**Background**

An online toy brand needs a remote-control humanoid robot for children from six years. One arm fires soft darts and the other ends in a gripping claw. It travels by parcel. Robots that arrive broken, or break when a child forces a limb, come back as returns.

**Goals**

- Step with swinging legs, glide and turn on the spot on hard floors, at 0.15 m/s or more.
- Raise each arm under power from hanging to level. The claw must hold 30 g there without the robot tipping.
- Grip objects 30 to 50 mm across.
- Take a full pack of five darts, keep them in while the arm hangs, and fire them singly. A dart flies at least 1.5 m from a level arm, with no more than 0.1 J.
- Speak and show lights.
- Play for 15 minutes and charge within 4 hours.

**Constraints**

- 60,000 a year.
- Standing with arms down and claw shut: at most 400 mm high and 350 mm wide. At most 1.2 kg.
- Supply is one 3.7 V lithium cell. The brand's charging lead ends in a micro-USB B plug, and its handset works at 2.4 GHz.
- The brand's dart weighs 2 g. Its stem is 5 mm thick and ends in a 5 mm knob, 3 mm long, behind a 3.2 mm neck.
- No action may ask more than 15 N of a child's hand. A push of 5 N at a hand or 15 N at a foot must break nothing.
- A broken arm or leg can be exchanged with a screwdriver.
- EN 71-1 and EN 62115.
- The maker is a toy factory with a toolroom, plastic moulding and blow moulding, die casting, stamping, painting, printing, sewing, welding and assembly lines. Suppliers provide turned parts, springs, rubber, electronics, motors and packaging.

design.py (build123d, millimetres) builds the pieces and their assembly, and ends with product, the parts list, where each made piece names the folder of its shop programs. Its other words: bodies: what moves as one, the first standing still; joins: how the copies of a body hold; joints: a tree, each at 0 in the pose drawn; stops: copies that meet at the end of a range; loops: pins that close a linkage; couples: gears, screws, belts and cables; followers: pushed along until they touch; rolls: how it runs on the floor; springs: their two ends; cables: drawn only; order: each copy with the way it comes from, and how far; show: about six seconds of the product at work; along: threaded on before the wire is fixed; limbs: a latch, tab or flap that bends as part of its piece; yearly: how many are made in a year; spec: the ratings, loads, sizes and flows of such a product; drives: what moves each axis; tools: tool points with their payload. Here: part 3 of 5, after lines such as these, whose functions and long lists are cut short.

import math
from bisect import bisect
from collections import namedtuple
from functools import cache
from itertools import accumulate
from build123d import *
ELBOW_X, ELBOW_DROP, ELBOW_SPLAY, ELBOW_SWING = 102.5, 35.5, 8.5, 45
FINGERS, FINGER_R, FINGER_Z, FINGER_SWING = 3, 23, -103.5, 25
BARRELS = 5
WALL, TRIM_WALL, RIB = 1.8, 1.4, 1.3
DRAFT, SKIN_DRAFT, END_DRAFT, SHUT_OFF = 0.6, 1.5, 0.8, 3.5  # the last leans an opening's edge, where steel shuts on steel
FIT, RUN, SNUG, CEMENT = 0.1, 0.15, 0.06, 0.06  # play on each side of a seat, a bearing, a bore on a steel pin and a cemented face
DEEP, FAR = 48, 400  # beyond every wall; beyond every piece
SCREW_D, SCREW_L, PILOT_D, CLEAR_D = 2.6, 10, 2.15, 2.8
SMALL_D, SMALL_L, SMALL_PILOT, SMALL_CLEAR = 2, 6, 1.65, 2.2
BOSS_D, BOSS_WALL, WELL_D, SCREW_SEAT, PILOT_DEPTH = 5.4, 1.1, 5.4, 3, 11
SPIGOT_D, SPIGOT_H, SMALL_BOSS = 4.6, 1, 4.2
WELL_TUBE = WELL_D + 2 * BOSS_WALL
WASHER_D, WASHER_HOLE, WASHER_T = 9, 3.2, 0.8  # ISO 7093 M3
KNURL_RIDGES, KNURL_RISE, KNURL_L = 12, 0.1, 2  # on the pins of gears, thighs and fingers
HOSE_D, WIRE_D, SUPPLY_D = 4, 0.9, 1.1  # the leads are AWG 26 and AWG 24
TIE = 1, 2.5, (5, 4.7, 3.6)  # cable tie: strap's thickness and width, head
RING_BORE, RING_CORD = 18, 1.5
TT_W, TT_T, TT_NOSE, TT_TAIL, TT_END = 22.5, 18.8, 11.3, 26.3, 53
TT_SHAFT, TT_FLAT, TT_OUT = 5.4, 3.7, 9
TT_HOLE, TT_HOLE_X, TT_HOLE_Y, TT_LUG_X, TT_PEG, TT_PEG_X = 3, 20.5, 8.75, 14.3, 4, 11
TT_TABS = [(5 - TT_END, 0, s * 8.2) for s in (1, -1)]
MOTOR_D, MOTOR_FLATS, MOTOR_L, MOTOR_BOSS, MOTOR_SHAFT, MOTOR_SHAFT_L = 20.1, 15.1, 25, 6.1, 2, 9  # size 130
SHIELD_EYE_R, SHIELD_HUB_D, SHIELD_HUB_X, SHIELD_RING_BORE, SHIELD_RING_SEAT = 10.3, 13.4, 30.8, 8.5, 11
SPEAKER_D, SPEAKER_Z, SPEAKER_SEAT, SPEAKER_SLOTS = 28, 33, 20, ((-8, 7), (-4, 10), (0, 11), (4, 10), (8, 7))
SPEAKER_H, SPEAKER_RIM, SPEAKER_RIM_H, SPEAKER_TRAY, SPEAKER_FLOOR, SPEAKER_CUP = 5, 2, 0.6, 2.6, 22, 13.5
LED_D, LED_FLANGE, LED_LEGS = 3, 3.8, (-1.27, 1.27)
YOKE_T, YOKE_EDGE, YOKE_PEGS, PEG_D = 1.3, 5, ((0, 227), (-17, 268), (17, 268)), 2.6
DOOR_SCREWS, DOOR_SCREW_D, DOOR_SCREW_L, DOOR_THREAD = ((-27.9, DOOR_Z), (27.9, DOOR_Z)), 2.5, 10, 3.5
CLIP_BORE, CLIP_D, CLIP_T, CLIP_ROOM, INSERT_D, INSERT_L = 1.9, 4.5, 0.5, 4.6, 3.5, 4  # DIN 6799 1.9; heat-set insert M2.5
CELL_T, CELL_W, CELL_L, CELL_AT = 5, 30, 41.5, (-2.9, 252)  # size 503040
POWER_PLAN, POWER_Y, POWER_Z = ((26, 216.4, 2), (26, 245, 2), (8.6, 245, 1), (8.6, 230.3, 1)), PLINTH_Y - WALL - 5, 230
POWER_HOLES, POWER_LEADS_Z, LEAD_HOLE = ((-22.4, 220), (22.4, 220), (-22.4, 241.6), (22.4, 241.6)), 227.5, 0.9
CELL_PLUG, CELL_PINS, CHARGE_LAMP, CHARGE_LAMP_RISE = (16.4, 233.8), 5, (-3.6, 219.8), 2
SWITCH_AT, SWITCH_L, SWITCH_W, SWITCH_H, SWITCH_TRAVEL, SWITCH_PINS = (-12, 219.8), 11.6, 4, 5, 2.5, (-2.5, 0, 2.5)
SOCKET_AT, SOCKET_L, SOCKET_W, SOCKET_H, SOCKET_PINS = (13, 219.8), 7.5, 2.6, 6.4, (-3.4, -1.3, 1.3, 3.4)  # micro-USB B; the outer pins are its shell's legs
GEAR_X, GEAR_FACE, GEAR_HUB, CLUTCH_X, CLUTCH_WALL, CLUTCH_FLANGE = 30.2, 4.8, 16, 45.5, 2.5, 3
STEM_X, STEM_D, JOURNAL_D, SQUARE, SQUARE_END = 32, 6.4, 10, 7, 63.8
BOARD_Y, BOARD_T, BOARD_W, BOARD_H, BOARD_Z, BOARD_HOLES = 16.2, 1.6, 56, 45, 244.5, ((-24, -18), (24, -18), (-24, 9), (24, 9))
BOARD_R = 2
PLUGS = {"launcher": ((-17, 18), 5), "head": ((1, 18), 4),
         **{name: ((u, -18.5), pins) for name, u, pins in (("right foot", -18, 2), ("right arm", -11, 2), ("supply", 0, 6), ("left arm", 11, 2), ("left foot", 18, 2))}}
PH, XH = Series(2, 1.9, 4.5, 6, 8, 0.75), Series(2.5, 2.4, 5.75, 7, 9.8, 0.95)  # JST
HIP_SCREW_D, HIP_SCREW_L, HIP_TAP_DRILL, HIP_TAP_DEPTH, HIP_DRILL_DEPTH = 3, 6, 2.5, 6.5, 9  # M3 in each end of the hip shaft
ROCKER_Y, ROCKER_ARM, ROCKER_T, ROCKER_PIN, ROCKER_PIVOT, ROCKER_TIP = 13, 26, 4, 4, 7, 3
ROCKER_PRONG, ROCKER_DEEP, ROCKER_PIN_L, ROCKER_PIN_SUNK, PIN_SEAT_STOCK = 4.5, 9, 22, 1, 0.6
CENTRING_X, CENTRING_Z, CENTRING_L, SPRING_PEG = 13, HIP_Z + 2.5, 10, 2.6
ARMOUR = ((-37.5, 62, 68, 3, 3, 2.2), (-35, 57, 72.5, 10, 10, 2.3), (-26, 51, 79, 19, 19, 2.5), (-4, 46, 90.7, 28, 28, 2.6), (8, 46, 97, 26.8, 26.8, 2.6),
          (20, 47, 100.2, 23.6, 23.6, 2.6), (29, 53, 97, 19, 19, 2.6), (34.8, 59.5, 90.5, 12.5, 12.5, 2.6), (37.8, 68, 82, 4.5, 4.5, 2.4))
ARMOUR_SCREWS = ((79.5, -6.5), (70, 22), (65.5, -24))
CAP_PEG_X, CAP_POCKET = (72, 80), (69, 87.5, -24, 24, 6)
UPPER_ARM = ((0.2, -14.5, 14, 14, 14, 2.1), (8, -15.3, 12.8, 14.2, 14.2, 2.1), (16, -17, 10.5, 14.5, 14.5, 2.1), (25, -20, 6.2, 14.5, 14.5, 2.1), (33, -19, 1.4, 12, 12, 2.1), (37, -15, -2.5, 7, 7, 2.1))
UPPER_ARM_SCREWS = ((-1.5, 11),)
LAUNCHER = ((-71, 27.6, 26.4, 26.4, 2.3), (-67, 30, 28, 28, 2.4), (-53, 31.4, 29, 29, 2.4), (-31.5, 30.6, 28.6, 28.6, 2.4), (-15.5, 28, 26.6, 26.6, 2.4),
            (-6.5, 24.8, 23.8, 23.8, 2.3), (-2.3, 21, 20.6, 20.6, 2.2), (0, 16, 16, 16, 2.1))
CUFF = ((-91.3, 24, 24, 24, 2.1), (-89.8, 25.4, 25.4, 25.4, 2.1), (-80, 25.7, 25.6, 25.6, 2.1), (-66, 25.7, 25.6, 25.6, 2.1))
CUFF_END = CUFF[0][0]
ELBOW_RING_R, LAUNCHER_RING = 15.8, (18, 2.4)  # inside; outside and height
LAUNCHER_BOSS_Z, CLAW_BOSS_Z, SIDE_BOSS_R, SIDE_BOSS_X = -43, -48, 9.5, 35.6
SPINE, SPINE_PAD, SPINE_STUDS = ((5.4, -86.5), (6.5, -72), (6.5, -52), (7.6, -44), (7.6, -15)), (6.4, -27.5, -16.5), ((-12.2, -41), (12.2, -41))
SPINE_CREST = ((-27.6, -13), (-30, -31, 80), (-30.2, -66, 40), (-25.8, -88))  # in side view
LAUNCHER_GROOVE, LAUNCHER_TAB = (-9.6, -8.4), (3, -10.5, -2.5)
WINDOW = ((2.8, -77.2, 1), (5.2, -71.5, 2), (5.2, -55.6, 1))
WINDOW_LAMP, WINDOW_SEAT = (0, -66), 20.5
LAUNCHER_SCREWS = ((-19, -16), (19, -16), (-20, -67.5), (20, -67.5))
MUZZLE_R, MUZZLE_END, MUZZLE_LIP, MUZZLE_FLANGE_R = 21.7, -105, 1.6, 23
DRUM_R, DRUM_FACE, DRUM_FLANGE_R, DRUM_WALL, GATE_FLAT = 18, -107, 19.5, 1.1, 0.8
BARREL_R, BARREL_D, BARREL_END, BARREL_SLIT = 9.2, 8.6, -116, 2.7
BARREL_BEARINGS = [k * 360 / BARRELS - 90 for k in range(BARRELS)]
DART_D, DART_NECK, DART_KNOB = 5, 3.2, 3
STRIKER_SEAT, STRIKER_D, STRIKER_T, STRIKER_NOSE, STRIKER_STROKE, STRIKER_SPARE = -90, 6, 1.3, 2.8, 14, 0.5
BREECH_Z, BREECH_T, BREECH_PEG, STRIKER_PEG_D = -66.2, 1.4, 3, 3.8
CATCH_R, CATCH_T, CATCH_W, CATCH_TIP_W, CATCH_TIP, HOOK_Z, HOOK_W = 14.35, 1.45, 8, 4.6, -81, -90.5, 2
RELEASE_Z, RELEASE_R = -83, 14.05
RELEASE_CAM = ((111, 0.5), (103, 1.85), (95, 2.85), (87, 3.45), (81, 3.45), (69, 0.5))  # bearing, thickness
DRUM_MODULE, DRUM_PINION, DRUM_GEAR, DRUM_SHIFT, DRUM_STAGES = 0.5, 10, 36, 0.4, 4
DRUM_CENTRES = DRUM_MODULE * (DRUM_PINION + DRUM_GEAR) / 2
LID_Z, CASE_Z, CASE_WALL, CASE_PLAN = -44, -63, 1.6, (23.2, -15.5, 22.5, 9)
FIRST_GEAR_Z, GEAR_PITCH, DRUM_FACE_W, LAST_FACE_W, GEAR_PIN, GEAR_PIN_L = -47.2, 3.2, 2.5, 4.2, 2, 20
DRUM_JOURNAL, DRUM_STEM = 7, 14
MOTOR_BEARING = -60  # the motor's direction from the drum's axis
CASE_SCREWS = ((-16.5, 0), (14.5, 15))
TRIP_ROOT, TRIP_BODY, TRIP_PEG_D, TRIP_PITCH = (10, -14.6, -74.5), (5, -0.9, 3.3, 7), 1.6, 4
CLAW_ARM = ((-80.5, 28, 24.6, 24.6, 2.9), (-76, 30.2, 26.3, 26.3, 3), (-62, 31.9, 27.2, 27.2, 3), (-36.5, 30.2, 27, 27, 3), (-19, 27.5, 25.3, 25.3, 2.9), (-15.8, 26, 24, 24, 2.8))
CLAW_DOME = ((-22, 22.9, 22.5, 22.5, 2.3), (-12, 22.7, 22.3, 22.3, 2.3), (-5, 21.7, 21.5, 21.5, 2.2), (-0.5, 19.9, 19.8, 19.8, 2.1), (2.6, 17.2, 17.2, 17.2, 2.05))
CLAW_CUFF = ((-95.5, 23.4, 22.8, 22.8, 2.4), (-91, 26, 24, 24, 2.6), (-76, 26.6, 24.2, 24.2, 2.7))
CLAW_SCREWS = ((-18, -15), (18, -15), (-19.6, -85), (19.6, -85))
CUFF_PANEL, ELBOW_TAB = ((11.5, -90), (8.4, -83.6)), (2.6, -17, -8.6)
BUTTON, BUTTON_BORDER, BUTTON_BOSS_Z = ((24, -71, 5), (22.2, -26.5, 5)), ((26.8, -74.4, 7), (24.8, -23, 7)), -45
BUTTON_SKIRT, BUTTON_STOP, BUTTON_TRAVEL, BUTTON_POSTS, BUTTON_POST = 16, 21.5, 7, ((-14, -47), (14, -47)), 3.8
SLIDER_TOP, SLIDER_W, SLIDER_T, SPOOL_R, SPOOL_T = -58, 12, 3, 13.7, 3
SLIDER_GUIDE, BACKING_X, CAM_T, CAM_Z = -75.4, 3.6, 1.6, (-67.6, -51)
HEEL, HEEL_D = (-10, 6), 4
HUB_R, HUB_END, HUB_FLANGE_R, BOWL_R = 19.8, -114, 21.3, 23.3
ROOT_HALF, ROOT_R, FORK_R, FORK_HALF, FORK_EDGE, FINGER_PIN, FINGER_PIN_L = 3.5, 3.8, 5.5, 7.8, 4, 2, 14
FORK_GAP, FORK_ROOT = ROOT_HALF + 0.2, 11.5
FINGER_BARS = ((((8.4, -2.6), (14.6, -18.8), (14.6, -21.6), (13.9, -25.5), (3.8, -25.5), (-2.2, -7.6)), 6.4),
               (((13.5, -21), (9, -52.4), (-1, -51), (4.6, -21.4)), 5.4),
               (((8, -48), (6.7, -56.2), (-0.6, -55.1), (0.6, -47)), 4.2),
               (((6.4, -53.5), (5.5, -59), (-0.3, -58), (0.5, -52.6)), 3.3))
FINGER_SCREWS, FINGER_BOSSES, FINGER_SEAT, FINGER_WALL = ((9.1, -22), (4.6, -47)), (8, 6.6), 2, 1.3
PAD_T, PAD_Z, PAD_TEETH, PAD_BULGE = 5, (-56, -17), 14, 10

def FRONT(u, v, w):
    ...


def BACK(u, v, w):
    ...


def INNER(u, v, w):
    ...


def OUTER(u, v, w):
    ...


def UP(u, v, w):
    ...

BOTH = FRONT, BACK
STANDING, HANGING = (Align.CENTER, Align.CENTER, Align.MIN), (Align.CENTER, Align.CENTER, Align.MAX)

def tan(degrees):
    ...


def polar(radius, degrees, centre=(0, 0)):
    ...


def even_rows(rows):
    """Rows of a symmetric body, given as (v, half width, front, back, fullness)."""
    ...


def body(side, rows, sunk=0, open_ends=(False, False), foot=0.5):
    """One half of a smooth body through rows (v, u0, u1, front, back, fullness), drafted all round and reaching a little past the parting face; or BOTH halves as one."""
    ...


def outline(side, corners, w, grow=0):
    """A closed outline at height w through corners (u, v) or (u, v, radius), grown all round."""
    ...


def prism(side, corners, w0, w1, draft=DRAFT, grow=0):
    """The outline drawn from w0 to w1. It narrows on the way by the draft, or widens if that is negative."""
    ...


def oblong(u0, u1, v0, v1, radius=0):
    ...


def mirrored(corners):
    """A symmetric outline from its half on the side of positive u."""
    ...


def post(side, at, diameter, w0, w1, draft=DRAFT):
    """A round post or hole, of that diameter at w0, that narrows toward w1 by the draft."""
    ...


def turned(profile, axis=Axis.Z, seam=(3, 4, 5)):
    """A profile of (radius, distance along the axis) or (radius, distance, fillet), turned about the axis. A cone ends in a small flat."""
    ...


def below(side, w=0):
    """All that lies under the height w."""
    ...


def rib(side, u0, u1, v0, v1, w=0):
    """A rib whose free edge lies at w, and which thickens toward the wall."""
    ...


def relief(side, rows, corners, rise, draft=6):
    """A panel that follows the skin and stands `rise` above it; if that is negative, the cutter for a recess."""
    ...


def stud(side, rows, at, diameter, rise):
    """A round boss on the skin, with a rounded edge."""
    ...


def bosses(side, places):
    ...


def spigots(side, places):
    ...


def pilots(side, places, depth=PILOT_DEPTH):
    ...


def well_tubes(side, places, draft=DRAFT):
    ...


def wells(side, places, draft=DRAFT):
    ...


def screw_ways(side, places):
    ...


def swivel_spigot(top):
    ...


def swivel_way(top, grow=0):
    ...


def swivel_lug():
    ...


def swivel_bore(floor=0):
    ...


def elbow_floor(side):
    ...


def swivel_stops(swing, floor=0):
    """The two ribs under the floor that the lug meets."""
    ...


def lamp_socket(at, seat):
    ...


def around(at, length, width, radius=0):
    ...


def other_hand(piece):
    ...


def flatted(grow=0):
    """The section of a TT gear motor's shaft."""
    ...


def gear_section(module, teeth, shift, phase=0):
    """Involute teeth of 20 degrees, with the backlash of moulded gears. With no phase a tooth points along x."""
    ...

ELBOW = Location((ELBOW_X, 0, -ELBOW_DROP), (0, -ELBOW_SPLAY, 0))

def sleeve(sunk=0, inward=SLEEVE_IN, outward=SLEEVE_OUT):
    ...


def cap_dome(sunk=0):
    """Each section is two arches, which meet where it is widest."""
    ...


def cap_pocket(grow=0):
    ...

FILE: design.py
def make_shoulder_cap():
    """It is cored out under its crown, and cemented along its rim."""
    with BuildPart() as cap:
        add(cap_dome())
        add([body(BOTH, ARMOUR, -CEMENT), cap_pocket()], mode=Mode.SUBTRACT)
        add([post(UP, (x, 0), PEG_D, ARMOUR[-1][0] + 3, ARMOUR[-1][0] - 3) for x in CAP_PEG_X])
    return cap.part


@cache
def upper_arm(side, sunk=0):
    """In the elbow's axes."""
    return body(side, UPPER_ARM, sunk) + sleeve(sunk).moved(ELBOW.inverse())


def upper_arm_hole(side, grow=0):
    """A screw boss of the armour passes through it."""
    return post(side, ARMOUR_SCREWS[0], (BOSS_D if side is FRONT else WELL_TUBE) + 2 * (FIT + grow), -2, DEEP, -DRAFT).moved(ELBOW.inverse())


def upper_arm_half(side):
    with BuildPart() as room:
        add([upper_arm(side, WALL), swivel_way(4)])
        add((bosses if side is FRONT else well_tubes)(side, UPPER_ARM_SCREWS), mode=Mode.SUBTRACT)
    with BuildPart() as half:
        add([upper_arm(side), swivel_spigot(1)])
        add(below(side), mode=Mode.SUBTRACT)
        add(room.part, mode=Mode.SUBTRACT)
        add(upper_arm_hole(side), mode=Mode.SUBTRACT)
        if side is FRONT:
            add(spigots(side, UPPER_ARM_SCREWS))
            add(pilots(side, UPPER_ARM_SCREWS), mode=Mode.SUBTRACT)
        else:
            add(swivel_lug())
            add(wells(side, UPPER_ARM_SCREWS), mode=Mode.SUBTRACT)
            add(screw_ways(side, UPPER_ARM_SCREWS), mode=Mode.SUBTRACT)
    return half.part


@cache
def make_left_upper_arm_front():
    return upper_arm_half(FRONT)


@cache
def make_left_upper_arm_back():
    return upper_arm_half(BACK)


def make_right_upper_arm_front():
    return other_hand(make_left_upper_arm_front())


def make_right_upper_arm_back():
    return other_hand(make_left_upper_arm_back())


# ---------------------------------------------------------------- launcher
def side_bosses(z, sunk):
    profile = [(0, 20), (SIDE_BOSS_R + 0.6 - sunk, 20), (SIDE_BOSS_R - sunk, SIDE_BOSS_X - sunk, 2.4 - sunk), (0, SIDE_BOSS_X + 0.4 - sunk)]
    return [turned(profile, Axis((0, 0, z), (s, 0, 0))) for s in (1, -1)]


def hose_hole(z):
    return post(INNER, (0, z), HOSE_D + 2 * FIT, SIDE_BOSS_X - 4, SIDE_BOSS_X + 15, 0)


def elbow_ring(radius, high):
    """The lip round the upper arm."""
    return turned([(ELBOW_RING_R - 2, -1.5), (radius + 0.6, -4), (radius, high - 0.1, 1.2), (ELBOW_RING_R - 2, high + 0.1)])


def elbow_seat():
    return turned([(0, -0.45), (ELBOW_RING_R - 0.3, -0.25), (ELBOW_RING_R, 8), (0, 8)])


def upright_bore(radius, z0, z1):
    return turned([(0, z0), (radius, z0), (radius, z1), (0, z1)])


@cache
def launcher(side, sunk=0):
    return body(side, even_rows(LAUNCHER), sunk).fuse(body(side, even_rows(CUFF), sunk, foot=0.9), *side_bosses(LAUNCHER_BOSS_Z, sunk))


def launcher_notches():
    return [elbow_seat(), swivel_bore(), hose_hole(LAUNCHER_BOSS_Z), upright_bore(MUZZLE_R + FIT, CUFF_END - 12, CUFF_END + 6.5)]


def launcher_ribs(side):
    """Shelves over and under the gear case, a collar round it, and a rib over the muzzle's flange"""
    half, front, back, _ = CASE_PLAN
    waist, out = LID_Z - 8, [elbow_floor(side), rib(side, -DEEP, DEEP, CUFF_END + 4, CUFF_END + 4 + RIB, -2)]
    for s in (1, -1):
        out += [rib(side, s * (half - 3), s * DEEP, LID_Z + 0.2, LID_Z + 0.2 + RIB, 4), rib(side, s * (half - 3), s * DEEP, CASE_Z - 2.3, CASE_Z - 0.2, -2)]
        out += [rib(side, s * (half + FIT), s * DEEP, waist, waist + RIB, -2), rib(side, s * 8, s * (half + 1), waist + 0.1, waist + RIB - 0.1, (-front if side is FRONT else back) + FIT)]
    return out


def window_opening(grow=0):
    return prism(FRONT, mirrored(WINDOW), WINDOW_SEAT, DEEP, -DRAFT, grow)


def launcher_groove(side):
    return prism(side, oblong(-DEEP, DEEP, *LAUNCHER_GROOVE), -0.3, DEEP, -DRAFT) - body(side, even_rows(LAUNCHER), 0.5)


def launcher_tabs(side):
    """One on each side, half in each shell."""
    half, low, high = LAUNCHER_TAB
    return [prism(side, oblong(s * 17, s * DEEP, low - 1.5, high - 2), -0.2, half, 3) & body(side, even_rows(LAUNCHER), -1) for s in (1, -1)]


def trip_seat():
    """A pad with two pegs for the cycle switch"""
    (x, y, z), (length, _, back, high) = TRIP_ROOT, TRIP_BODY
    at, seat = (x + length / 2, z), back - y
    pegs = [post(FRONT, (at[0], z + s * TRIP_PITCH / 2), TRIP_PEG_D, seat + 1, seat - 3.6) for s in (1, -1)]
    return [prism(FRONT, around(at, 2.6, high), seat, DEEP, -DRAFT), *pegs]


def spine(sunk):
    return prism(OUTER, [*SPINE_CREST, (-12, SPINE_CREST[-1][1]), (-12, SPINE_CREST[0][1])], -DEEP, DEEP, 0, -sunk)


def make_launcher_front():
    rows = even_rows(LAUNCHER)
    with BuildPart() as room:
        add(launcher(FRONT, WALL))
        add([*launcher_ribs(FRONT), *bosses(FRONT, LAUNCHER_SCREWS), *trip_seat()], mode=Mode.SUBTRACT)
        add(prism(FRONT, mirrored(WINDOW), WINDOW_SEAT + 2, DEEP, -DRAFT, 1.3), mode=Mode.SUBTRACT)
        add(rib(FRONT, MOTOR_AT[0] + 4, MOTOR_AT[0] + 4 + RIB, LID_Z + MOTOR_L + 0.25, -11, 5), mode=Mode.SUBTRACT)  # keeps the motor in its seat
    with BuildPart() as half:
        add([launcher(FRONT), elbow_ring(*LAUNCHER_RING)])
        add(launcher_groove(FRONT), mode=Mode.SUBTRACT)
        add(launcher_tabs(FRONT))
        add(below(FRONT), mode=Mode.SUBTRACT)
        add([spine(0) & prism(FRONT, mirrored(SPINE), 18, DEEP, 3, 0.5), spine(-0.8) & prism(FRONT, oblong(-SPINE_PAD[0], *SPINE_PAD), 18, DEEP, 3, 0.5)])
        add([relief(FRONT, rows, oblong(-LAUNCHER_TAB[0], *LAUNCHER_TAB), 1), *(stud(FRONT, rows, at, 7.6, 1.8) for at in SPINE_STUDS)])
        add(room.part, mode=Mode.SUBTRACT)
        add([window_opening(CEMENT), *launcher_notches()], mode=Mode.SUBTRACT)
        add(spigots(FRONT, LAUNCHER_SCREWS))
        add(pilots(FRONT, LAUNCHER_SCREWS), mode=Mode.SUBTRACT)
    return half.part


def make_launcher_back():
    with BuildPart() as room:
        add(launcher(BACK, WALL))
        add([*launcher_ribs(BACK), *swivel_stops(ELBOW_SWING), *well_tubes(BACK, LAUNCHER_SCREWS)], mode=Mode.SUBTRACT)
    with BuildPart() as half:
        add([launcher(BACK), elbow_ring(*LAUNCHER_RING)])
        add(launcher_groove(BACK), mode=Mode.SUBTRACT)
        add(launcher_tabs(BACK))
        add(below(BACK), mode=Mode.SUBTRACT)
        add(relief(BACK, even_rows(LAUNCHER), mirrored(SPINE[2:]), 1))
        add(room.part, mode=Mode.SUBTRACT)
        add([*launcher_notches(), *wells(BACK, LAUNCHER_SCREWS)], mode=Mode.SUBTRACT)
        add(screw_ways(BACK, LAUNCHER_SCREWS), mode=Mode.SUBTRACT)
    return half.part


def make_launcher_window():
    """A red cap whose flange is cemented behind the opening."""
    seat = WINDOW_SEAT + 2
    with BuildPart() as window:
        add(prism(FRONT, mirrored(WINDOW), seat, DEEP) & spine(-0.6))
        add(prism(FRONT, mirrored(WINDOW), seat, seat - TRIM_WALL, DRAFT, 1.2))
        add(prism(FRONT, mirrored(WINDOW), seat - 2, DEEP, DRAFT, -1.3) & spine(TRIM_WALL - 0.6), mode=Mode.SUBTRACT)
        add(lamp_socket(WINDOW_LAMP, WINDOW_SEAT) & spine(0))
        add(post(FRONT, WINDOW_LAMP, LED_D + 0.16, WINDOW_SEAT - 1, WINDOW_SEAT + 8), mode=Mode.SUBTRACT)
    return window.part


def make_muzzle():
    flange, lip = CUFF_END + 2.2, MUZZLE_END + MUZZLE_LIP
    with BuildPart() as muzzle:
        with BuildSketch(Plane.XZ) as section:
            Polygon((DRUM_R + 0.2, MUZZLE_END), (MUZZLE_R - 0.5, MUZZLE_END), (MUZZLE_R, flange), (MUZZLE_FLANGE_R, flange), (MUZZLE_FLANGE_R, flange + 1.5),
                    (DRUM_FLANGE_R + 0.45, flange + 1.5), (DRUM_FLANGE_R + 0.05, lip), (DRUM_R + 0.25, lip), align=None)
            fillet(section.vertices().group_by(Axis.Y)[0].sort_by(Axis.X)[-1], 2.2)
        revolve(axis=Axis.Z)
    return muzzle.part


DRUM_FLOOR, DRUM_LEDGE = DRUM_FACE + WALL, MUZZLE_END + MUZZLE_LIP + FIT
DRUM_RIM, HOOK_R = DRUM_LEDGE + RIB, BARREL_R + DART_NECK / 2 + FIT
BARREL_WAIST = BARREL_D + 2 * (STRIKER_SEAT - BARREL_END) * tan(DRAFT)


def at_each_barrel(*solids):
    return [solid.rotate(Axis.Z, a) for solid in solids for a in BARREL_BEARINGS]

def hook_way(grow=0):
    """The room that a hook and the steel under it take up"""
    return prism(UP, oblong(HOOK_R, CATCH_R + 0.6, -HOOK_W / 2, HOOK_W / 2), HOOK_Z, DRUM_FACE - 1, -SHUT_OFF, grow)


def catch():
    """A springy finger. Its hook has a ramp of 30 degrees that lets a dart's knob in, and its tip is bevelled for the release cam"""
    levels = ((0, CATCH_W / 2, DRUM_FLOOR - 0.2), (0.25, CATCH_TIP_W / 2, CATCH_TIP))
    finger = Solid.make_loft([outline(UP, oblong(CATCH_R + taper, CATCH_R + CATCH_T - taper, -half, half), z) for taper, half, z in levels], ruled=True)
    bevels = [prism(UP, [(CATCH_R - 1.2, s * -2.8), (CATCH_R + 3, s * 7.6), (CATCH_R - 8, s * 7.6)], CATCH_TIP + 0.1, HOOK_Z - 3, 4) for s in (1, -1)]
    hook = [(HOOK_R - 1, HOOK_Z + 1), (HOOK_R - 0.1, HOOK_Z - 0.5), (HOOK_R + 1.3, HOOK_Z - 0.5 - 1.4 / tan(30)), (CATCH_R - 0.3, HOOK_Z - 4), (CATCH_R - 0.15, DRUM_FLOOR - 0.1),
            (CATCH_R + 1, DRUM_FLOOR - 0.1), (CATCH_R + 1, HOOK_Z + 1)]
    return finger.cut(*bevels) + (hook_way() & prism(FRONT, hook, -DEEP, DEEP, 0))


def make_ramp_wheel():
    """The drum's white face. It carries a catch for each barrel."""
    inside, window = DRUM_R - DRUM_WALL, HOOK_W / 2 + (HOOK_Z - DRUM_FACE) * tan(SHUT_OFF) + FIT
    with BuildPart() as wheel:
        with BuildSketch(Plane.XZ) as section:
            Polygon((0, DRUM_FACE), (DRUM_R - 0.08, DRUM_FACE), (DRUM_R, DRUM_LEDGE), (DRUM_FLANGE_R - 0.22, DRUM_LEDGE), (DRUM_FLANGE_R - 0.2, DRUM_RIM), (inside, DRUM_RIM),
                    (inside - 0.05, DRUM_FLOOR), (0, DRUM_FLOOR), align=None)
            fillet(section.vertices().group_by(Axis.Y)[0].sort_by(Axis.X)[-1], 1.2)
        revolve(axis=Axis.Z)
        with Locations((GATE_FLAT - DRUM_FLANGE_R, 0, DRUM_RIM)):  # a flat sinks the gate's stub below the flange's running edge
            Box(DRUM_R, DRUM_R, 2 * WALL, align=(Align.MAX, Align.CENTER, Align.CENTER), mode=Mode.SUBTRACT)
        Hole(CLEAR_D / 2)
        with PolarLocations(BARREL_R, BARRELS, BARREL_BEARINGS[0]), Locations((0, 0, DRUM_FACE)):
            Cylinder(BARREL_D / 2 + 0.22, 2 * WALL + 1, mode=Mode.SUBTRACT)
        add(at_each_barrel(prism(UP, oblong(BARREL_R, CATCH_R - 0.15, -window, window), DRUM_FACE - 1, DRUM_FLOOR + 1, 0)), mode=Mode.SUBTRACT)  # windows under the hooks
        add(at_each_barrel(catch()))
    return wheel.part


def make_barrel_cluster():
    """Each barrel is slit from its mouth up to the hook. Above the step lie the striker and its spring."""
    at, deep = (BARREL_R, 0), BREECH_Z - STRIKER_SEAT - WALL
    with BuildPart() as cluster:
        add(at_each_barrel(*(post(UP, at, BARREL_WAIST, STRIKER_SEAT, end) for end in (BARREL_END, BREECH_Z))))
        add([post(UP, (0, 0), 11.4, STRIKER_SEAT, BREECH_Z), post(UP, (0, 0), BOSS_D, DRUM_FLOOR, STRIKER_SEAT, -DRAFT)])
        add(at_each_barrel(post(UP, at, DART_D + 2 * RUN, STRIKER_SEAT, BARREL_END - 1, -DRAFT), post(UP, at, STRIKER_D + 2 * RUN, STRIKER_SEAT, BREECH_Z + 1, -DRAFT)), mode=Mode.SUBTRACT)
        add(at_each_barrel(prism(UP, oblong(BARREL_R, DRUM_R, -BARREL_SLIT / 2, BARREL_SLIT / 2), STRIKER_SEAT, BARREL_END - 1, -DRAFT)), mode=Mode.SUBTRACT)
        add(post(UP, (0, 0), PILOT_D, DRUM_FLOOR - 0.1, STRIKER_SEAT - 0.5), mode=Mode.SUBTRACT)
        extrude(flatted(0.05).moved(Location((0, 0, BREECH_Z))), -deep, taper=DRAFT, mode=Mode.SUBTRACT)
    return cluster.part


def make_breech_cap():
    """It shuts the springs in. Five pegs stand in them, and five more locate it between the barrels."""
    with BuildPart() as cap, Locations((0, 0, BREECH_Z)):
        Cylinder(BARREL_R + BARREL_D / 2, BREECH_T, align=STANDING)
        Hole(TT_SHAFT / 2 + 0.25)
        with PolarLocations(BARREL_R, BARRELS, BARREL_BEARINGS[0]):
            Cone(STRIKER_PEG_D / 2 - 0.3, STRIKER_PEG_D / 2, BREECH_PEG, align=HANGING)
        with PolarLocations(BARREL_R + 0.6, BARRELS, BARREL_BEARINGS[0] + 180 / BARRELS):
            Cone(1.1, 1.5, 2, align=HANGING)
    return cap.part


def make_striker():
    """z = 0 lies on the barrel's step. The nose slips past the hook, and the peg ends the stroke."""
    nose = STRIKER_SEAT + STRIKER_STROKE - HOOK_Z - DART_KNOB
    top = BREECH_Z - BREECH_PEG - STRIKER_SEAT - STRIKER_STROKE - STRIKER_SPARE
    with BuildPart() as striker:
        with BuildSketch(Plane.XZ):
            Polygon((0, -nose), (STRIKER_NOSE / 2 - 0.12, -nose), (STRIKER_NOSE / 2, 0), (STRIKER_D / 2, 0), (STRIKER_D / 2 - 0.02, STRIKER_T), (STRIKER_PEG_D / 2, STRIKER_T),
                    (STRIKER_PEG_D / 2 - 0.3, top), (0, top), align=None)
        revolve(axis=Axis.Z)
    return striker.part


def release_cam():
    """It hangs from the gear case between barrels and catches, and bends each catch out as the drum carries it by"""
    plan = [polar(RELEASE_R + thick, a) for a, thick in RELEASE_CAM] + [polar(RELEASE_R, a) for a, _ in reversed(RELEASE_CAM)]
    x, y = polar(RELEASE_R + 1, (RELEASE_CAM[3][0] + RELEASE_CAM[4][0]) / 2)
    slope = prism(OUTER, [(y, CASE_Z + 1), (CASE_PLAN[2] - 0.5, CASE_Z + 1), (y + 2, CATCH_TIP + 1), (y, CATCH_TIP + 1)], -DEEP, DEEP, 0)
    buttress = slope & prism(UP, oblong(x - RIB / 2, x + RIB / 2, y + 0.5, DEEP), CATCH_TIP, CASE_Z + 0.5, -DRAFT)
    return [prism(UP, plan, RELEASE_Z, CASE_Z + 0.6, -DRAFT), buttress]


def case_plan():
    half, front, back, radius = CASE_PLAN
    return oblong(-half, half, front, back, radius)


IDLER_AT, MOTOR_AT = (DRUM_CENTRES, 0), polar(DRUM_CENTRES, MOTOR_BEARING)
GEAR_PINS = IDLER_AT, (0, 0)


def gear_z(stage):
    """The top of a stage's wheel."""
    return FIRST_GEAR_Z - stage * GEAR_PITCH


def make_gear_case():
    top, floor = LID_Z - CASE_WALL, CASE_Z + CASE_WALL
    with BuildPart() as case:
        add(prism(UP, case_plan(), top, CASE_Z))
        add(prism(UP, case_plan(), top, floor, DRAFT, -CASE_WALL), mode=Mode.SUBTRACT)
        add([post(UP, at, SMALL_BOSS, top, floor, -DRAFT) for at in CASE_SCREWS])
        under = gear_z(DRUM_STAGES - 1) - LAST_FACE_W - RUN
        add([post(UP, IDLER_AT, SMALL_BOSS, floor, under - FIT), post(UP, IDLER_AT, SMALL_BOSS, CASE_Z, CASE_Z - 1.4), post(UP, (0, 0), 10, floor, under), *release_cam()])
        add([post(UP, at, SMALL_PILOT, top, top - 9) for at in CASE_SCREWS] + [post(UP, IDLER_AT, GEAR_PIN + 0.04, top, CASE_Z - 2, 0)], mode=Mode.SUBTRACT)
        add(post(UP, (0, 0), DRUM_JOURNAL + 2 * FIT, CASE_Z - 0.1, top, -DRAFT), mode=Mode.SUBTRACT)
    return case.part


def motor_section(grow=0):
    with BuildSketch() as section:
        Circle(MOTOR_D / 2 + grow)
        Rectangle(2 * MOTOR_D, MOTOR_FLATS + 2 * grow, mode=Mode.INTERSECT)
    return section.sketch


def make_gear_lid():
    under, seat = LID_Z - CASE_WALL, Location((*MOTOR_AT, LID_Z), 90)
    with BuildPart() as lid:
        add(prism(UP, case_plan(), under, LID_Z))
        extrude(motor_section(1.3).moved(seat * Location((0, 0, -CASE_WALL))), CASE_WALL + 8, taper=DRAFT)
        extrude(motor_section(0.05).moved(seat), 8, taper=-DRAFT, mode=Mode.SUBTRACT)
        add([post(UP, IDLER_AT, SMALL_BOSS, gear_z(0) + RUN, under), post(UP, (0, 0), 3.9, gear_z(1) + RUN, under, -DRAFT)])
        add([prism(UP, case_plan(), under, under - 1.2, DRAFT, -CASE_WALL - FIT) - prism(UP, case_plan(), under + 1, under - 2, 0, -CASE_WALL - 1.2) - post(UP, IDLER_AT, 22, under + 1, under - 2, 0)
             - post(UP, MOTOR_AT, 10, under + 1, under - 2, 0) - post(UP, CASE_SCREWS[1], 7, under + 1, under - 2, 0)])  # a lip that locates it
        add([post(UP, at, GEAR_PIN, LID_Z, gear_z(2), 0) for at in GEAR_PINS], mode=Mode.SUBTRACT)
        add([post(UP, MOTOR_AT, MOTOR_BOSS + FIT, under - 2, LID_Z, 0), *(post(UP, at, SMALL_CLEAR, under, LID_Z, 0) for at in CASE_SCREWS)], mode=Mode.SUBTRACT)
    return lid.part


def make_motor_pinion():
    with BuildPart() as pinion:
        extrude(gear_section(DRUM_MODULE, DRUM_PINION, DRUM_SHIFT), -DRUM_FACE_W - 1.2)
        Hole(MOTOR_SHAFT / 2 - 0.04)
    return pinion.part


def compound_gear(length):
    with BuildPart() as gear:
        extrude(gear_section(DRUM_MODULE, DRUM_GEAR, -DRUM_SHIFT), -DRUM_FACE_W)
        extrude(gear_section(DRUM_MODULE, DRUM_PINION, DRUM_SHIFT), -length)
        Hole(GEAR_PIN / 2 + SNUG)
    return gear.part


def make_compound_gear():
    return compound_gear(2 * GEAR_PITCH - RUN)


def make_final_gear():
    return compound_gear(GEAR_PITCH + LAST_FACE_W + RUN)


def make_drum_gear():
    """Its flatted stem is pressed into the barrel cluster."""
    shoulder = BREECH_Z + BREECH_T - gear_z(DRUM_STAGES - 1)
    with BuildPart() as gear:
        extrude(gear_section(DRUM_MODULE, DRUM_GEAR, -DRUM_SHIFT), -LAST_FACE_W)
        Cone(DRUM_JOURNAL / 2 - 0.02, DRUM_JOURNAL / 2 + 0.06, -shoulder, align=HANGING)
        extrude(flatted(0.09).moved(Location((0, 0, shoulder))), -DRUM_STEM, taper=DRAFT)
        add(post(UP, (0, 0), GEAR_PIN + 2 * SNUG, 0, shoulder - 0.5, 0), mode=Mode.SUBTRACT)
    return gear.part


# ---------------------------------------------------------------- claw
@cache
def claw_arm(side, sunk=0):
    return body(side, even_rows(CLAW_ARM), sunk).fuse(*(body(side, even_rows(rows), sunk, foot=0.9) for rows in (CLAW_CUFF, CLAW_DOME)), *side_bosses(CLAW_BOSS_Z, sunk))


HUB_TOP = CLAW_CUFF[0][0] + WALL + 2.2
HEEL_Z = FINGER_Z + HEEL[1]
HEEL_DROP = HEEL[1] - Vector(HEEL).rotate(Axis.Z, FINGER_SWING).Y


def claw_notches():
    return [elbow_seat(), swivel_bore(), hose_hole(CLAW_BOSS_Z), upright_bore(HUB_R + FIT, HUB_TOP - 16, HUB_TOP - 1)]


def claw_ribs(side):
    """The elbow's floor, the slider's guides, and a rib that holds the hub down"""
    return [elbow_floor(side), *(rib(side, -DEEP, DEEP, z, z + RIB, -2) for z in (SLIDER_GUIDE, HUB_TOP + 0.3))]


def slider_way():
    return prism(UP, around((0, 0), SLIDER_W + 2 * RUN, SLIDER_T + 2 * RUN), HUB_TOP - 1, SLIDER_GUIDE + 3, 0)


def button_opening():
    return prism(FRONT, mirrored(BUTTON), BUTTON_SKIRT, DEEP, -SHUT_OFF, 0.05)


def make_claw_arm_front():
    rows, cuff, dome = map(even_rows, (CLAW_ARM, CLAW_CUFF, CLAW_DOME))
    with BuildPart() as room:
        add(claw_arm(FRONT, WALL))
        add([*claw_ribs(FRONT), *well_tubes(FRONT, CLAW_SCREWS), rib(FRONT, -9.6, 9.6, HUB_TOP - 4, HUB_TOP + 1, HUB_R - 1)], mode=Mode.SUBTRACT)  # the last keys the hub
        add([rib(FRONT, -6, 6, v, v + s * 3.4, BUTTON_STOP) for s, (_, v, _) in zip((-1, 1), BUTTON)], mode=Mode.SUBTRACT)
    with BuildPart() as half:
        add(claw_arm(FRONT))
        add([relief(FRONT, dome, oblong(-ELBOW_TAB[0], *ELBOW_TAB), 1.2), relief(FRONT, cuff, mirrored(CUFF_PANEL), 0.7), relief(FRONT, rows, mirrored(BUTTON_BORDER), 0.5)])
        add(below(FRONT), mode=Mode.SUBTRACT)
        add(room.part, mode=Mode.SUBTRACT)
        add([button_opening(), slider_way(), *claw_notches(), *wells(FRONT, CLAW_SCREWS)], mode=Mode.SUBTRACT)
        add(screw_ways(FRONT, CLAW_SCREWS), mode=Mode.SUBTRACT)
    return half.part


def make_claw_arm_back():
    with BuildPart() as room:
        add(claw_arm(BACK, WALL))
        add([*claw_ribs(BACK), *swivel_stops(ELBOW_SWING), *bosses(BACK, CLAW_SCREWS), *(post(BACK, at, BUTTON_POST + 2.8, -2, DEEP, -DRAFT) for at in BUTTON_POSTS)], mode=Mode.SUBTRACT)
        add([rib(BACK, u, math.copysign(DEEP, u), v - RIB, v + RIB, -2) for u, v in CLAW_SCREWS[:2]], mode=Mode.SUBTRACT)  # they tie the upper bosses to the wall
        backing = [around((s * BACKING_X, SLIDER_TOP - HEEL_DROP / 2), RIB, HEEL_DROP + 2 * SLIDER_T) for s in (1, -1)]
        add([prism(BACK, corners, SLIDER_T / 2 + FIT, DEEP, -DRAFT) for corners in backing], mode=Mode.SUBTRACT)  # they take the cam's side thrust right behind the cross bar
    with BuildPart() as half:
        add(claw_arm(BACK))
        add(relief(BACK, even_rows(CLAW_ARM), mirrored([(u - 3, v, r) for u, v, r in BUTTON]), 0.8))
        add(below(BACK), mode=Mode.SUBTRACT)
        add(room.part, mode=Mode.SUBTRACT)
        add([slider_way(), *claw_notches(), *(post(BACK, at, BUTTON_POST + 0.5, -1, 22) for at in BUTTON_POSTS)], mode=Mode.SUBTRACT)
        add(spigots(BACK, CLAW_SCREWS))
        add(pilots(BACK, CLAW_SCREWS), mode=Mode.SUBTRACT)
    return half.part


def button(sunk=0):
    return body(FRONT, even_rows(CLAW_ARM), sunk - 0.3) & prism(FRONT, mirrored(BUTTON), BUTTON_SKIRT - sunk, DEEP, DRAFT, -sunk)


def cam_slot(x0, x1):
    """The slider's cross bar runs in it"""
    along, slope = math.hypot(BUTTON_TRAVEL, HEEL_DROP) + 0.3, math.degrees(math.atan2(HEEL_DROP, BUTTON_TRAVEL))
    with BuildSketch(Plane.YZ.offset(x0)) as slot, Locations((0, SLIDER_TOP)):
        SlotCenterToCenter(2 * along, SLIDER_T + 2 * FIT, rotation=slope)
    return Solid.extrude(slot.sketch.face(), (x1 - x0, 0, 0))


def make_claw_button():
    """The forearm's front panel. Pressed in, its cam plate pushes the slider down."""
    rows = even_rows(CLAW_ARM)
    with BuildPart() as room:
        add(button(WALL))
        fillet(room.faces().sort_by(Axis.Y)[0].edges(), WALL / 2)
        add([post(FRONT, at, BUTTON_POST + 1, BUTTON_TRAVEL, DEEP, -DRAFT) for at in BUTTON_POSTS], mode=Mode.SUBTRACT)
    with BuildPart() as panel:
        add(button())
        add([stud(FRONT, rows, (0, BUTTON_BOSS_Z), 23, 1.6), stud(FRONT, rows, (0, BUTTON_BOSS_Z), 11.5, 2.6)])
        add([prism(FRONT, oblong(-5.5, 5.5, v - s, v + s * 2.2), BUTTON_SKIRT, BUTTON_STOP) for s, (_, v, _) in zip((-1, 1), BUTTON)])  # lugs behind the opening
        add(room.part, mode=Mode.SUBTRACT)
        add([post(FRONT, at, BUTTON_POST + 1, BUTTON_TRAVEL, BUTTON_SKIRT, -DRAFT) for at in BUTTON_POSTS] + [post(FRONT, at, BUTTON_POST + 0.2, BUTTON_TRAVEL, -14) for at in BUTTON_POSTS])
        add([prism(FRONT, around(at, RIB, BUTTON_POST + 2.8), BUTTON_TRAVEL, 25.6, -DRAFT) for at in BUTTON_POSTS])  # fins that end the stroke
        add(prism(FRONT, oblong(-CAM_T / 2, CAM_T / 2, *CAM_Z), -2.4, 26.4, -DRAFT))
        add(cam_slot(-CAM_T, CAM_T), mode=Mode.SUBTRACT)
    return panel.part


def make_claw_slider():
    """A blade with a cross bar at its top, over a spool whose groove takes the fingers' heels."""
    groove = HEEL_D / 2 + 0.1
    with BuildPart() as slider:
        with BuildSketch(Plane.YZ), Locations((0, (SLIDER_TOP + HEEL_Z - groove) / 2)):
            SlotCenterToCenter(SLIDER_TOP - HEEL_Z + groove, SLIDER_T, rotation=90)
        extrude(amount=SLIDER_W / 2, both=True)
        with Locations((0, 0, SLIDER_TOP)):
            Box(CAM_T + 0.8, SLIDER_T, SLIDER_TOP - CAM_Z[0] + 4.2, align=HANGING, mode=Mode.SUBTRACT)
            Cylinder(SLIDER_T / 2, CAM_T + 0.8, rotation=(0, 90, 0))
        low = HEEL_Z - groove - SPOOL_T
        spool = turned([(0, low - 1), (SPOOL_R - SPOOL_T - 0.5, low - 1), (SPOOL_R, low + SPOOL_T - 0.8), (SPOOL_R, SLIDER_TOP), (0, SLIDER_TOP)])  # bevelled, to go down into the bowl
        for s in (1, -1):
            faces = sorted((HEEL_Z + s * groove, HEEL_Z + s * (groove + SPOOL_T)))
            add([prism(side, oblong(-DEEP, DEEP, *faces), 0, SPOOL_R + 1) & spool for side in (FRONT, BACK)])
    return slider.part


FINGER_BEARINGS = [k * 360 / FINGERS - 90 for k in range(FINGERS)]


def at_each_finger(solid):
    return [solid.rotate(Axis.Z, a) for a in FINGER_BEARINGS]


def fork_slots():
    return [slot for end in (HUB_END - 1, HUB_TOP + 1) for slot in at_each_finger(prism(UP, oblong(FORK_ROOT, DEEP, -FORK_GAP, FORK_GAP), FINGER_Z, end, -DRAFT))]


def over_fork(grow=0):
    """The room above a fork, through which the core comes down."""
    return prism(UP, oblong(FORK_ROOT, DEEP, -FORK_HALF, FORK_HALF), FINGER_Z, HUB_TOP - WALL + 2 * abs(grow), -SHUT_OFF, 0.2 + grow)


def hub_bowl(sunk=0):
    """Its wall is one arc, upright at the flange. The room inside runs on through the flange."""
    top, middle, radius = HUB_TOP - WALL, HUB_R - 0.2 - BOWL_R, BOWL_R - sunk
    floor = (middle + math.sqrt(radius ** 2 - (top - HUB_END - sunk) ** 2), HUB_END + sunk)
    rim = [(0, HUB_TOP + 1), (middle + radius + 0.05, HUB_TOP + 1)] if sunk else [(0, top)]
    with BuildPart() as bowl:
        with BuildSketch(Plane.XZ):
            with BuildLine():
                wall = RadiusArc((middle + radius, top), floor, radius)
                Polyline(wall @ 1, (0, floor[1]), *rim, wall @ 0)
            make_face()
        revolve(axis=Axis.Z)
    return bowl.part


def fork():
    """A rounded knuckle, and the buttress that ties it to the bowl's rim."""
    with BuildPart() as knuckle:
        with BuildSketch(Plane.XZ), Locations((FINGER_R - FORK_HALF, FINGER_Z)):
            SlotCenterToCenter(2 * FORK_HALF, 2 * FORK_R)
        extrude(amount=FORK_HALF, both=True)
        fillet(knuckle.faces().filter_by(Axis.Y).edges(), FORK_EDGE)
        add(over_fork() & post(UP, (0, 0), 2 * HUB_R + 0.1, FINGER_Z - 1, HUB_TOP))
    return knuckle.part


def moulded_hub():
    floor = HUB_END + WALL
    with BuildPart() as hub:
        with BuildSketch(Plane.XY.offset(HUB_TOP)):
            Circle(HUB_FLANGE_R)
            with PolarLocations(HUB_R + 4, FINGERS, FINGER_BEARINGS[0]):
                Rectangle(18, 20, mode=Mode.SUBTRACT)
        extrude(amount=-WALL)
        add(hub_bowl())
        add(at_each_finger(fork()))
        add(hub_bowl(WALL), mode=Mode.SUBTRACT)
        add(fork_slots(), mode=Mode.SUBTRACT)
        add(post(UP, (0, 0), 9, floor, floor + 2.2) - post(UP, (0, 0), 6.4, floor + 3, floor))  # the spring's seat
    return hub.part


def make_wrist_hub():
    with BuildPart() as hub:
        add(moulded_hub())
        add(at_each_finger(post(FRONT, (FINGER_R, FINGER_Z), FINGER_PIN, -FINGER_PIN_L, FINGER_PIN_L, 0)), mode=Mode.SUBTRACT)
    return hub.part


def finger_bars(side, sunk=0):
    """Four bevelled bars, from the root to the tip."""
    def bar(corners, top):
        levels = ((-sunk, 0), (top - 1.6 - sunk / 2, 0.1), (top - sunk, 1.6 - sunk / 2))
        return Solid.make_loft([outline(side, corners, w, -sunk - bevel) for w, bevel in levels], ruled=True)
    return [bar(*sizes) for sizes in FINGER_BARS]


def pad_slot(side):
    return prism(side, [(-6, -42), (3.6, -42), (5.6, -28.5), (-6, -28.5)], -1, PAD_T / 2 + 0.05, 0)


def finger_half(side):
    root = [(6.6, -8), (ROOT_R, 0.8, 3.6), (-2.6, HEEL[1] - 0.6, 3), (HEEL[0], HEEL[1] + 1.1), (HEEL[0], HEEL[1] - 1.1), (-8.6, HEEL[1] - 2), (-4, 1.2, 1), (-ROOT_R, -2, 3), (0.5, -9)]
    with BuildPart() as room:
        add(finger_bars(side, FINGER_WALL)[:2])
        add([post(side, at, SMALL_BOSS + 1.8, -2, 9, -DRAFT) for at in FINGER_SCREWS], mode=Mode.SUBTRACT)
    with BuildPart() as half:
        add(finger_bars(side))
        knuckles = [post(side, at, d, 3, top + 0.5, 5) for at, d, (_, top) in zip(FINGER_SCREWS, FINGER_BOSSES, FINGER_BARS)]
        add([prism(side, root, 0, ROOT_HALF), post(side, HEEL, HEEL_D, 0, ROOT_HALF - 0.1), *knuckles[:1 if side is FRONT else 2]])
        add([room.part, pad_slot(side), post(side, (0, 0), FINGER_PIN + 2 * FIT, -0.1, 5, -DRAFT)], mode=Mode.SUBTRACT)
        if side is BACK:
            add([post(side, at, 4, FINGER_SEAT, 9, -DRAFT) for at in FINGER_SCREWS] + [post(side, at, SMALL_CLEAR, -1, FINGER_SEAT, 0) for at in FINGER_SCREWS], mode=Mode.SUBTRACT)
        else:
            dimple = post(side, FINGER_SCREWS[0], 3, FINGER_BARS[0][1] - 0.5, 9, -5)
            add([dimple, *(post(side, at, SMALL_PILOT, -0.1, SMALL_L - FINGER_SEAT + 0.5) for at in FINGER_SCREWS)], mode=Mode.SUBTRACT)
    return half.part


def make_finger_front():
    return finger_half(FRONT)


def make_finger_back():
    return finger_half(BACK)


def make_finger_pad():
    """A toothed blade; its tongue is shut in between the finger's halves."""
    low, high = PAD_Z
    back = lambda v: -1.25 + (v + 51) * 5.6 / 29.6
    steps = [k / (2 * PAD_TEETH) for k in range(1, 2 * PAD_TEETH)]
    teeth = [(back(v := high + (low - high) * t) - 1.2 - (PAD_BULGE - 1.2) * math.sin(math.pi * t ** 0.8) ** 0.7 - 0.9 * (k % 2), v) for k, t in enumerate(steps)]
    with BuildPart() as pad:
        with BuildSketch():
            Polygon((0.7, high), *teeth[1:], (-1.3, low), (-1.3, -51.4), (back(-41.9), -41.9), (2.3, -41.9), (2.2, -43.2), (6.8, -43.2), (9.2, -27.2), (5.3, -27.2),
                    (5.1, -28.6), (back(-28.6), -28.6), (back(-25.6), -25.6), align=None)
        extrude(amount=PAD_T / 2, both=True)
    return pad.part


# ---------------------------------------------------------------- springs and boards
CLUTCH_SPRING = dict(wire=1.3, outer=9.4, active_coils=4, free_length=16, fitted_length=CLUTCH_X - CLUTCH_WALL - STEM_X)
STRIKER_SPRING = dict(wire=0.5, outer=5.8, active_coils=10, free_length=29, fitted_length=round(BREECH_Z - STRIKER_SEAT - STRIKER_T, 1))
CLAW_SPRING = dict(wire=0.7, outer=11, active_coils=2.5, free_length=15, fitted_length=round(HEEL_Z - HEEL_D / 2 - 0.1 - SPOOL_T - HUB_END - WALL, 1))
CENTRING_SPRING = dict(wire=0.8, outer=5.6, active_coils=4, free_length=11.7, fitted_length=CENTRING_L)


def coil(wire, outer, fitted_length, **_):
    with BuildPart() as spring:
        Cylinder(outer / 2, fitted_length, align=STANDING)
        Hole(outer / 2 - wire)
    return spring.part


def make_clutch_spring():
    return coil(**CLUTCH_SPRING)


def make_striker_spring():
    return coil(**STRIKER_SPRING)


def make_claw_spring():
    return coil(**CLAW_SPRING)


def make_centring_spring():
    return coil(**CENTRING_SPRING)


def make_main_board():
    with BuildPart() as board:
        with BuildSketch():
            RectangleRounded(BOARD_W, BOARD_H, BOARD_R)
            with Locations(*BOARD_HOLES):
                Circle(SMALL_CLEAR / 2, mode=Mode.SUBTRACT)
            for at, pins in PLUGS.values():
                with Locations(at), GridLocations(PH.pitch, 0, pins, 1):
                    Circle(PH.hole / 2, mode=Mode.SUBTRACT)
        extrude(amount=BOARD_T)
    return board.part


def on_power_board(x, z, *more):
    """The board's parts face the robot's back."""
    return -x, z - POWER_Z, *more


def in_line(pitch, count):
    return [(k - (count - 1) / 2) * pitch for k in range(count)]


# Rows of plated holes: place, offsets, diameter
POWER_ROWS = {"cell": (CELL_PLUG, in_line(XH.pitch, CELL_PINS), XH.hole), "socket": (SOCKET_AT, SOCKET_PINS, LEAD_HOLE),
              "leads": ((0, POWER_LEADS_Z), in_line(PH.pitch, PLUGS["supply"][1]), LEAD_HOLE), "switch": (SWITCH_AT, SWITCH_PINS, LEAD_HOLE), "lamp": (CHARGE_LAMP, LED_LEGS, LEAD_HOLE)}


def make_power_board():
    with BuildPart() as board:
        with BuildSketch():
            add(Face(outline(UP, [on_power_board(*corner) for corner in mirrored(POWER_PLAN)][::-1], 0)))
            with Locations(*[on_power_board(*at) for at in POWER_HOLES]):
                Circle(SMALL_CLEAR / 2, mode=Mode.SUBTRACT)
            for at, offsets, hole in POWER_ROWS.values():
                with Locations(on_power_board(*at)), Locations(*[(u, 0) for u in offsets]):
                    Circle(hole / 2, mode=Mode.SUBTRACT)
        extrude(amount=BOARD_T)
    return board.part


# ---------------------------------------------------------------- bought parts
def pan_screw(d, length, head, high, tip, taper):
    with BuildPart() as screw:
        with BuildSketch(Plane.XZ):
            Polygon((0, -length), (tip / 2, -length), (d / 2, taper - length), (d / 2, 0), (head / 2, 0), (head / 2, 0.58 * high), (0.64 * d, high), (0, high), align=None)
        revolve(axis=Axis.Z)
        with BuildSketch(Plane.XY.offset(high)):
            Rectangle(d, 0.24 * d)
            Rectangle(0.24 * d, d)
        extrude(amount=-high / 2, mode=Mode.SUBTRACT)
    return screw.part


def tapping_screw(d, length):
    return pan_screw(d, length, 1.9 * d, 0.83 * d, 0.2 * d, 0.8 * d)


def make_hip_screw():
    return pan_screw(HIP_SCREW_D, HIP_SCREW_L, 5.6, 2.4, 2.3, 0.36)


def make_door_screw():
    """A captive screw: between head and thread its shank is turned down for the clip."""
    with BuildPart() as screw:
        add(pan_screw(DOOR_SCREW_D, DOOR_SCREW_L, 5, 2.1, 1.9, 0.3))
        Cylinder(DOOR_SCREW_D, DOOR_SCREW_L - DOOR_THREAD, align=HANGING, mode=Mode.SUBTRACT)
        Cylinder(CLIP_BORE / 2, DOOR_SCREW_L - DOOR_THREAD, align=HANGING)
    return screw.part


def make_door_clip():
    with BuildPart() as clip:
        Cylinder(CLIP_D / 2, CLIP_T, align=STANDING)
        Hole(CLIP_BORE / 2)
        Box(CLIP_D, 0.85 * CLIP_BORE, 2 * CLIP_T, align=(Align.MIN, Align.CENTER, Align.CENTER), mode=Mode.SUBTRACT)
    return clip.part


def make_door_insert():
    with BuildPart() as insert:
        Cylinder(INSERT_D / 2, INSERT_L, align=HANGING)
        Hole(DOOR_SCREW_D / 2)
    return insert.part


def make_screw():
    return tapping_screw(SCREW_D, SCREW_L)


def make_small_screw():
    return tapping_screw(SMALL_D, SMALL_L)


def make_washer():
    with BuildPart() as washer:
        Cylinder(WASHER_D / 2, WASHER_T, align=STANDING)
        Hole(WASHER_HOLE / 2)
    return washer.part


def knurled_pin(d, length):
    """The ridges of a straight knurl at its upper end bite into the plastic."""
    with BuildPart() as pin:
        Cylinder(d / 2, length, align=STANDING)
        chamfer(pin.edges().filter_by(GeomType.CIRCLE), d / 10)
        with BuildSketch(Plane.XY.offset(length - d / 10)), PolarLocations(d / 2, KNURL_RIDGES):
            RegularPolygon(KNURL_RISE, 4)
        extrude(amount=-KNURL_L)
    return pin.part


def make_gear_pin():
    return knurled_pin(GEAR_PIN, GEAR_PIN_L)


def make_thigh_pin():
    return knurled_pin(ROCKER_PIN, ROCKER_PIN_L)


def make_finger_pin():
    return knurled_pin(FINGER_PIN, FINGER_PIN_L)


def o_ring(bore):
    with BuildPart() as ring:
        Torus((bore + RING_CORD) / 2, RING_CORD / 2)
    return ring.part


def make_friction_ring():
    return o_ring(RING_BORE)


def make_shield_ring():
    return o_ring(SHIELD_RING_BORE)


def make_hose_tie():
    """Drawn tight round a hose, whose axis is y."""
    radius, (strap, wide, head) = HOSE_D / 2, TIE
    with BuildPart() as tie:
        with Locations((-radius - strap / 2, 0, -radius)):
            Box(*head, align=HANGING)
            fillet(tie.edges().filter_by(Axis.Z), head[0] / 5)
            fillet(tie.faces().sort_by(Axis.Z)[0].edges(), strap / 3)
            Box(2 * strap, wide + 0.6, head[2], align=HANGING, mode=Mode.SUBTRACT)
            Box(strap, wide, head[2], align=HANGING)  # the tail, cut flush
        with BuildSketch(Plane.XZ):
            Circle(radius + strap)
            Rectangle(radius + strap, radius + strap, align=(Align.MAX, Align.MAX))
            Circle(radius, mode=Mode.SUBTRACT)
            Rectangle(radius, radius, align=(Align.MAX, Align.MAX), mode=Mode.SUBTRACT)
        extrude(amount=wide / 2, both=True)
    return tie.part


def make_lamp():
    with BuildPart() as lamp:
        Cylinder(LED_D / 2, 5.2, align=STANDING)
        fillet(lamp.edges().sort_by(Axis.Z)[-1], 1.4)
        Cylinder(LED_FLANGE / 2, 1, align=STANDING)
        with Locations(*[(u, 0) for u in LED_LEGS]):
            Box(0.5, 0.5, 4, align=HANGING)
    return lamp.part


def make_tt_gearbox():
    with BuildPart() as box:
        with Locations(((TT_NOSE - TT_TAIL) / 2, 0, 0)):
            Box(TT_NOSE + TT_TAIL, TT_W, TT_T, align=STANDING)
        fillet(box.edges().filter_by(Axis.Z).group_by(Axis.X)[-1], 5)
        fillet(box.edges().filter_by(Axis.Z).group_by(Axis.X)[0], 1.5)
        with BuildSketch(Plane.XY.offset(TT_T / 2)):  # the front lug
            with Locations((TT_LUG_X - 3, 0)):
                SlotCenterToCenter(6, 5.4)
            with Locations((TT_LUG_X, 0)):
                Circle(TT_HOLE / 2, mode=Mode.SUBTRACT)
        extrude(amount=1.5, both=True)
        with Locations((0, 0, TT_T)):
            Cylinder(4.5, 0.8)
        with Locations((-TT_PEG_X, 0, 0)):
            Cylinder(TT_PEG / 2, 2, align=HANGING)
        with Locations((-16, 0, TT_T / 2)):
            Box(2, TT_W + 1.6, 3)  # hooks for the strap
        with Locations((-TT_HOLE_X, TT_HOLE_Y), (-TT_HOLE_X, -TT_HOLE_Y)):
            Hole(TT_HOLE / 2)
        Hole(TT_SHAFT / 2 + 0.1)
    return box.part


def make_tt_motor():
    with BuildPart() as motor:
        with BuildSketch(Plane.YZ.offset(-TT_TAIL)):
            Circle(10.1)
            Rectangle(21, MOTOR_FLATS, mode=Mode.INTERSECT)
        extrude(amount=TT_TAIL + 3 - TT_END)
        with Locations(Location((2.5 - TT_END, 0, 0), (0, 90, 0))):
            Cylinder(5, 1)
        with Locations(*TT_TABS):
            Box(0.4, 2.2, 2)
    return motor.part


def make_tt_strap():
    with BuildPart() as strap:
        with Locations((-(TT_END + 14) / 2, 0, TT_T / 2)):
            Box(TT_END - 14, TT_W + 1.8, 5.4)
        with Locations((31 - TT_END, 0, TT_T / 2)):
            Box(60, TT_W + 0.2, 6, mode=Mode.SUBTRACT)
        with Locations((-16, 0, TT_T / 2)):
            Box(2.4, TT_W + 4, 3.4, mode=Mode.SUBTRACT)
    return strap.part


def tt_shaft(back):
    with BuildPart() as shaft:
        extrude(flatted().moved(Location((0, 0, -back))), back + TT_T + TT_OUT)
        with Locations((0, 0, TT_T / 2)):
            Cylinder(TT_SHAFT / 2, TT_T - 1)
        with Locations((0, 0, TT_T + TT_OUT), (0, 0, -back)):
            Cylinder(0.9, 14, mode=Mode.SUBTRACT)
    return shaft.part


def make_foot_axle():
    return tt_shaft(TT_OUT)


def make_arm_axle():
    return tt_shaft(0)

def make_drum_motor():
    with BuildPart() as motor:
        extrude(motor_section(), 5 - MOTOR_L)
        fillet(motor.faces().sort_by(Axis.Z)[-1].edges(), 0.9)
        extrude(motor_section(-0.5), -MOTOR_L)
        Cylinder(MOTOR_BOSS / 2, 1.6, align=STANDING)
        Cylinder(MOTOR_SHAFT / 2 + 0.02, 5.2, mode=Mode.SUBTRACT)
        with Locations((0, 0, -MOTOR_L)):
            Cylinder(MOTOR_BOSS / 2, 1.5, align=HANGING)
            with GridLocations(13.2, 0, 2, 1):
                Box(0.4, 2, 3, align=HANGING)  # terminals
    return motor.part


def make_drum_motor_shaft():
    with BuildPart() as shaft, Locations((0, 0, MOTOR_SHAFT_L)):
        Cylinder(MOTOR_SHAFT / 2, MOTOR_SHAFT_L + 2.5, align=HANGING)
    return shaft.part


def make_cell():
    with BuildPart() as cell:
        Box(CELL_L, CELL_W, CELL_T, align=STANDING)
        fillet(cell.edges().filter_by(Axis.X), 1.5)
        with Locations((CELL_L / 2, 0, CELL_T)):  # the protection board is lower than the pouch
            Box(9, CELL_W, 2, mode=Mode.SUBTRACT)
    return cell.part


def make_speaker_basket():
    a, b, g = SPEAKER_D / 2 - SPEAKER_RIM - 0.8, SPEAKER_FLOOR / 2, -SPEAKER_RIM_H
    with BuildPart() as basket:
        with BuildSketch(Plane.XZ):
            Polygon((0, -SPEAKER_TRAY), (b, -SPEAKER_TRAY), (a, g), (SPEAKER_D / 2, g), (SPEAKER_D / 2, g - 0.5), (a + 0.5, g - 0.5), (b + 0.4, -SPEAKER_TRAY - 0.5), (0, -SPEAKER_TRAY - 0.5), align=None)
        revolve(axis=Axis.Z)
        with PolarLocations((SPEAKER_CUP + SPEAKER_FLOOR) / 4, 6):
            Hole(1.1)
        with Locations((0, 0, -SPEAKER_H)):
            Cylinder(SPEAKER_CUP / 2, SPEAKER_H - SPEAKER_TRAY, align=STANDING)
        fillet(basket.edges().group_by(Axis.Z)[0], 0.5)
    return basket.part


def make_speaker_cone():
    a, g, c = SPEAKER_D / 2 - SPEAKER_RIM, -SPEAKER_RIM_H, SPEAKER_CUP * 0.36
    roll, low = 0.07 * SPEAKER_D, -SPEAKER_TRAY + 0.6
    with BuildPart() as cone:
        with BuildSketch(Plane.XZ):
            with BuildLine():
                for up in (0, 0.25):
                    Line((a - 0.02, g + up), (a - 0.8, g + up))
                    ThreePointArc((a - 0.8, g + up), (a - 0.8 - roll / 2, g + up + 0.1 * roll), (a - 0.8 - roll, g + up))
                    Line((a - 0.8 - roll, g + up), (c, low + up))
                    ThreePointArc((c, low + up), (c / 2, low + up + 0.19 * c), (0, low + up + 0.25 * c))
                Line((a - 0.02, g), (a - 0.02, g + 0.25))
                Line((0, low + 0.25 * c), (0, low + 0.25 * c + 0.25))
            make_face()
        revolve(axis=Axis.Z)
    return cone.part
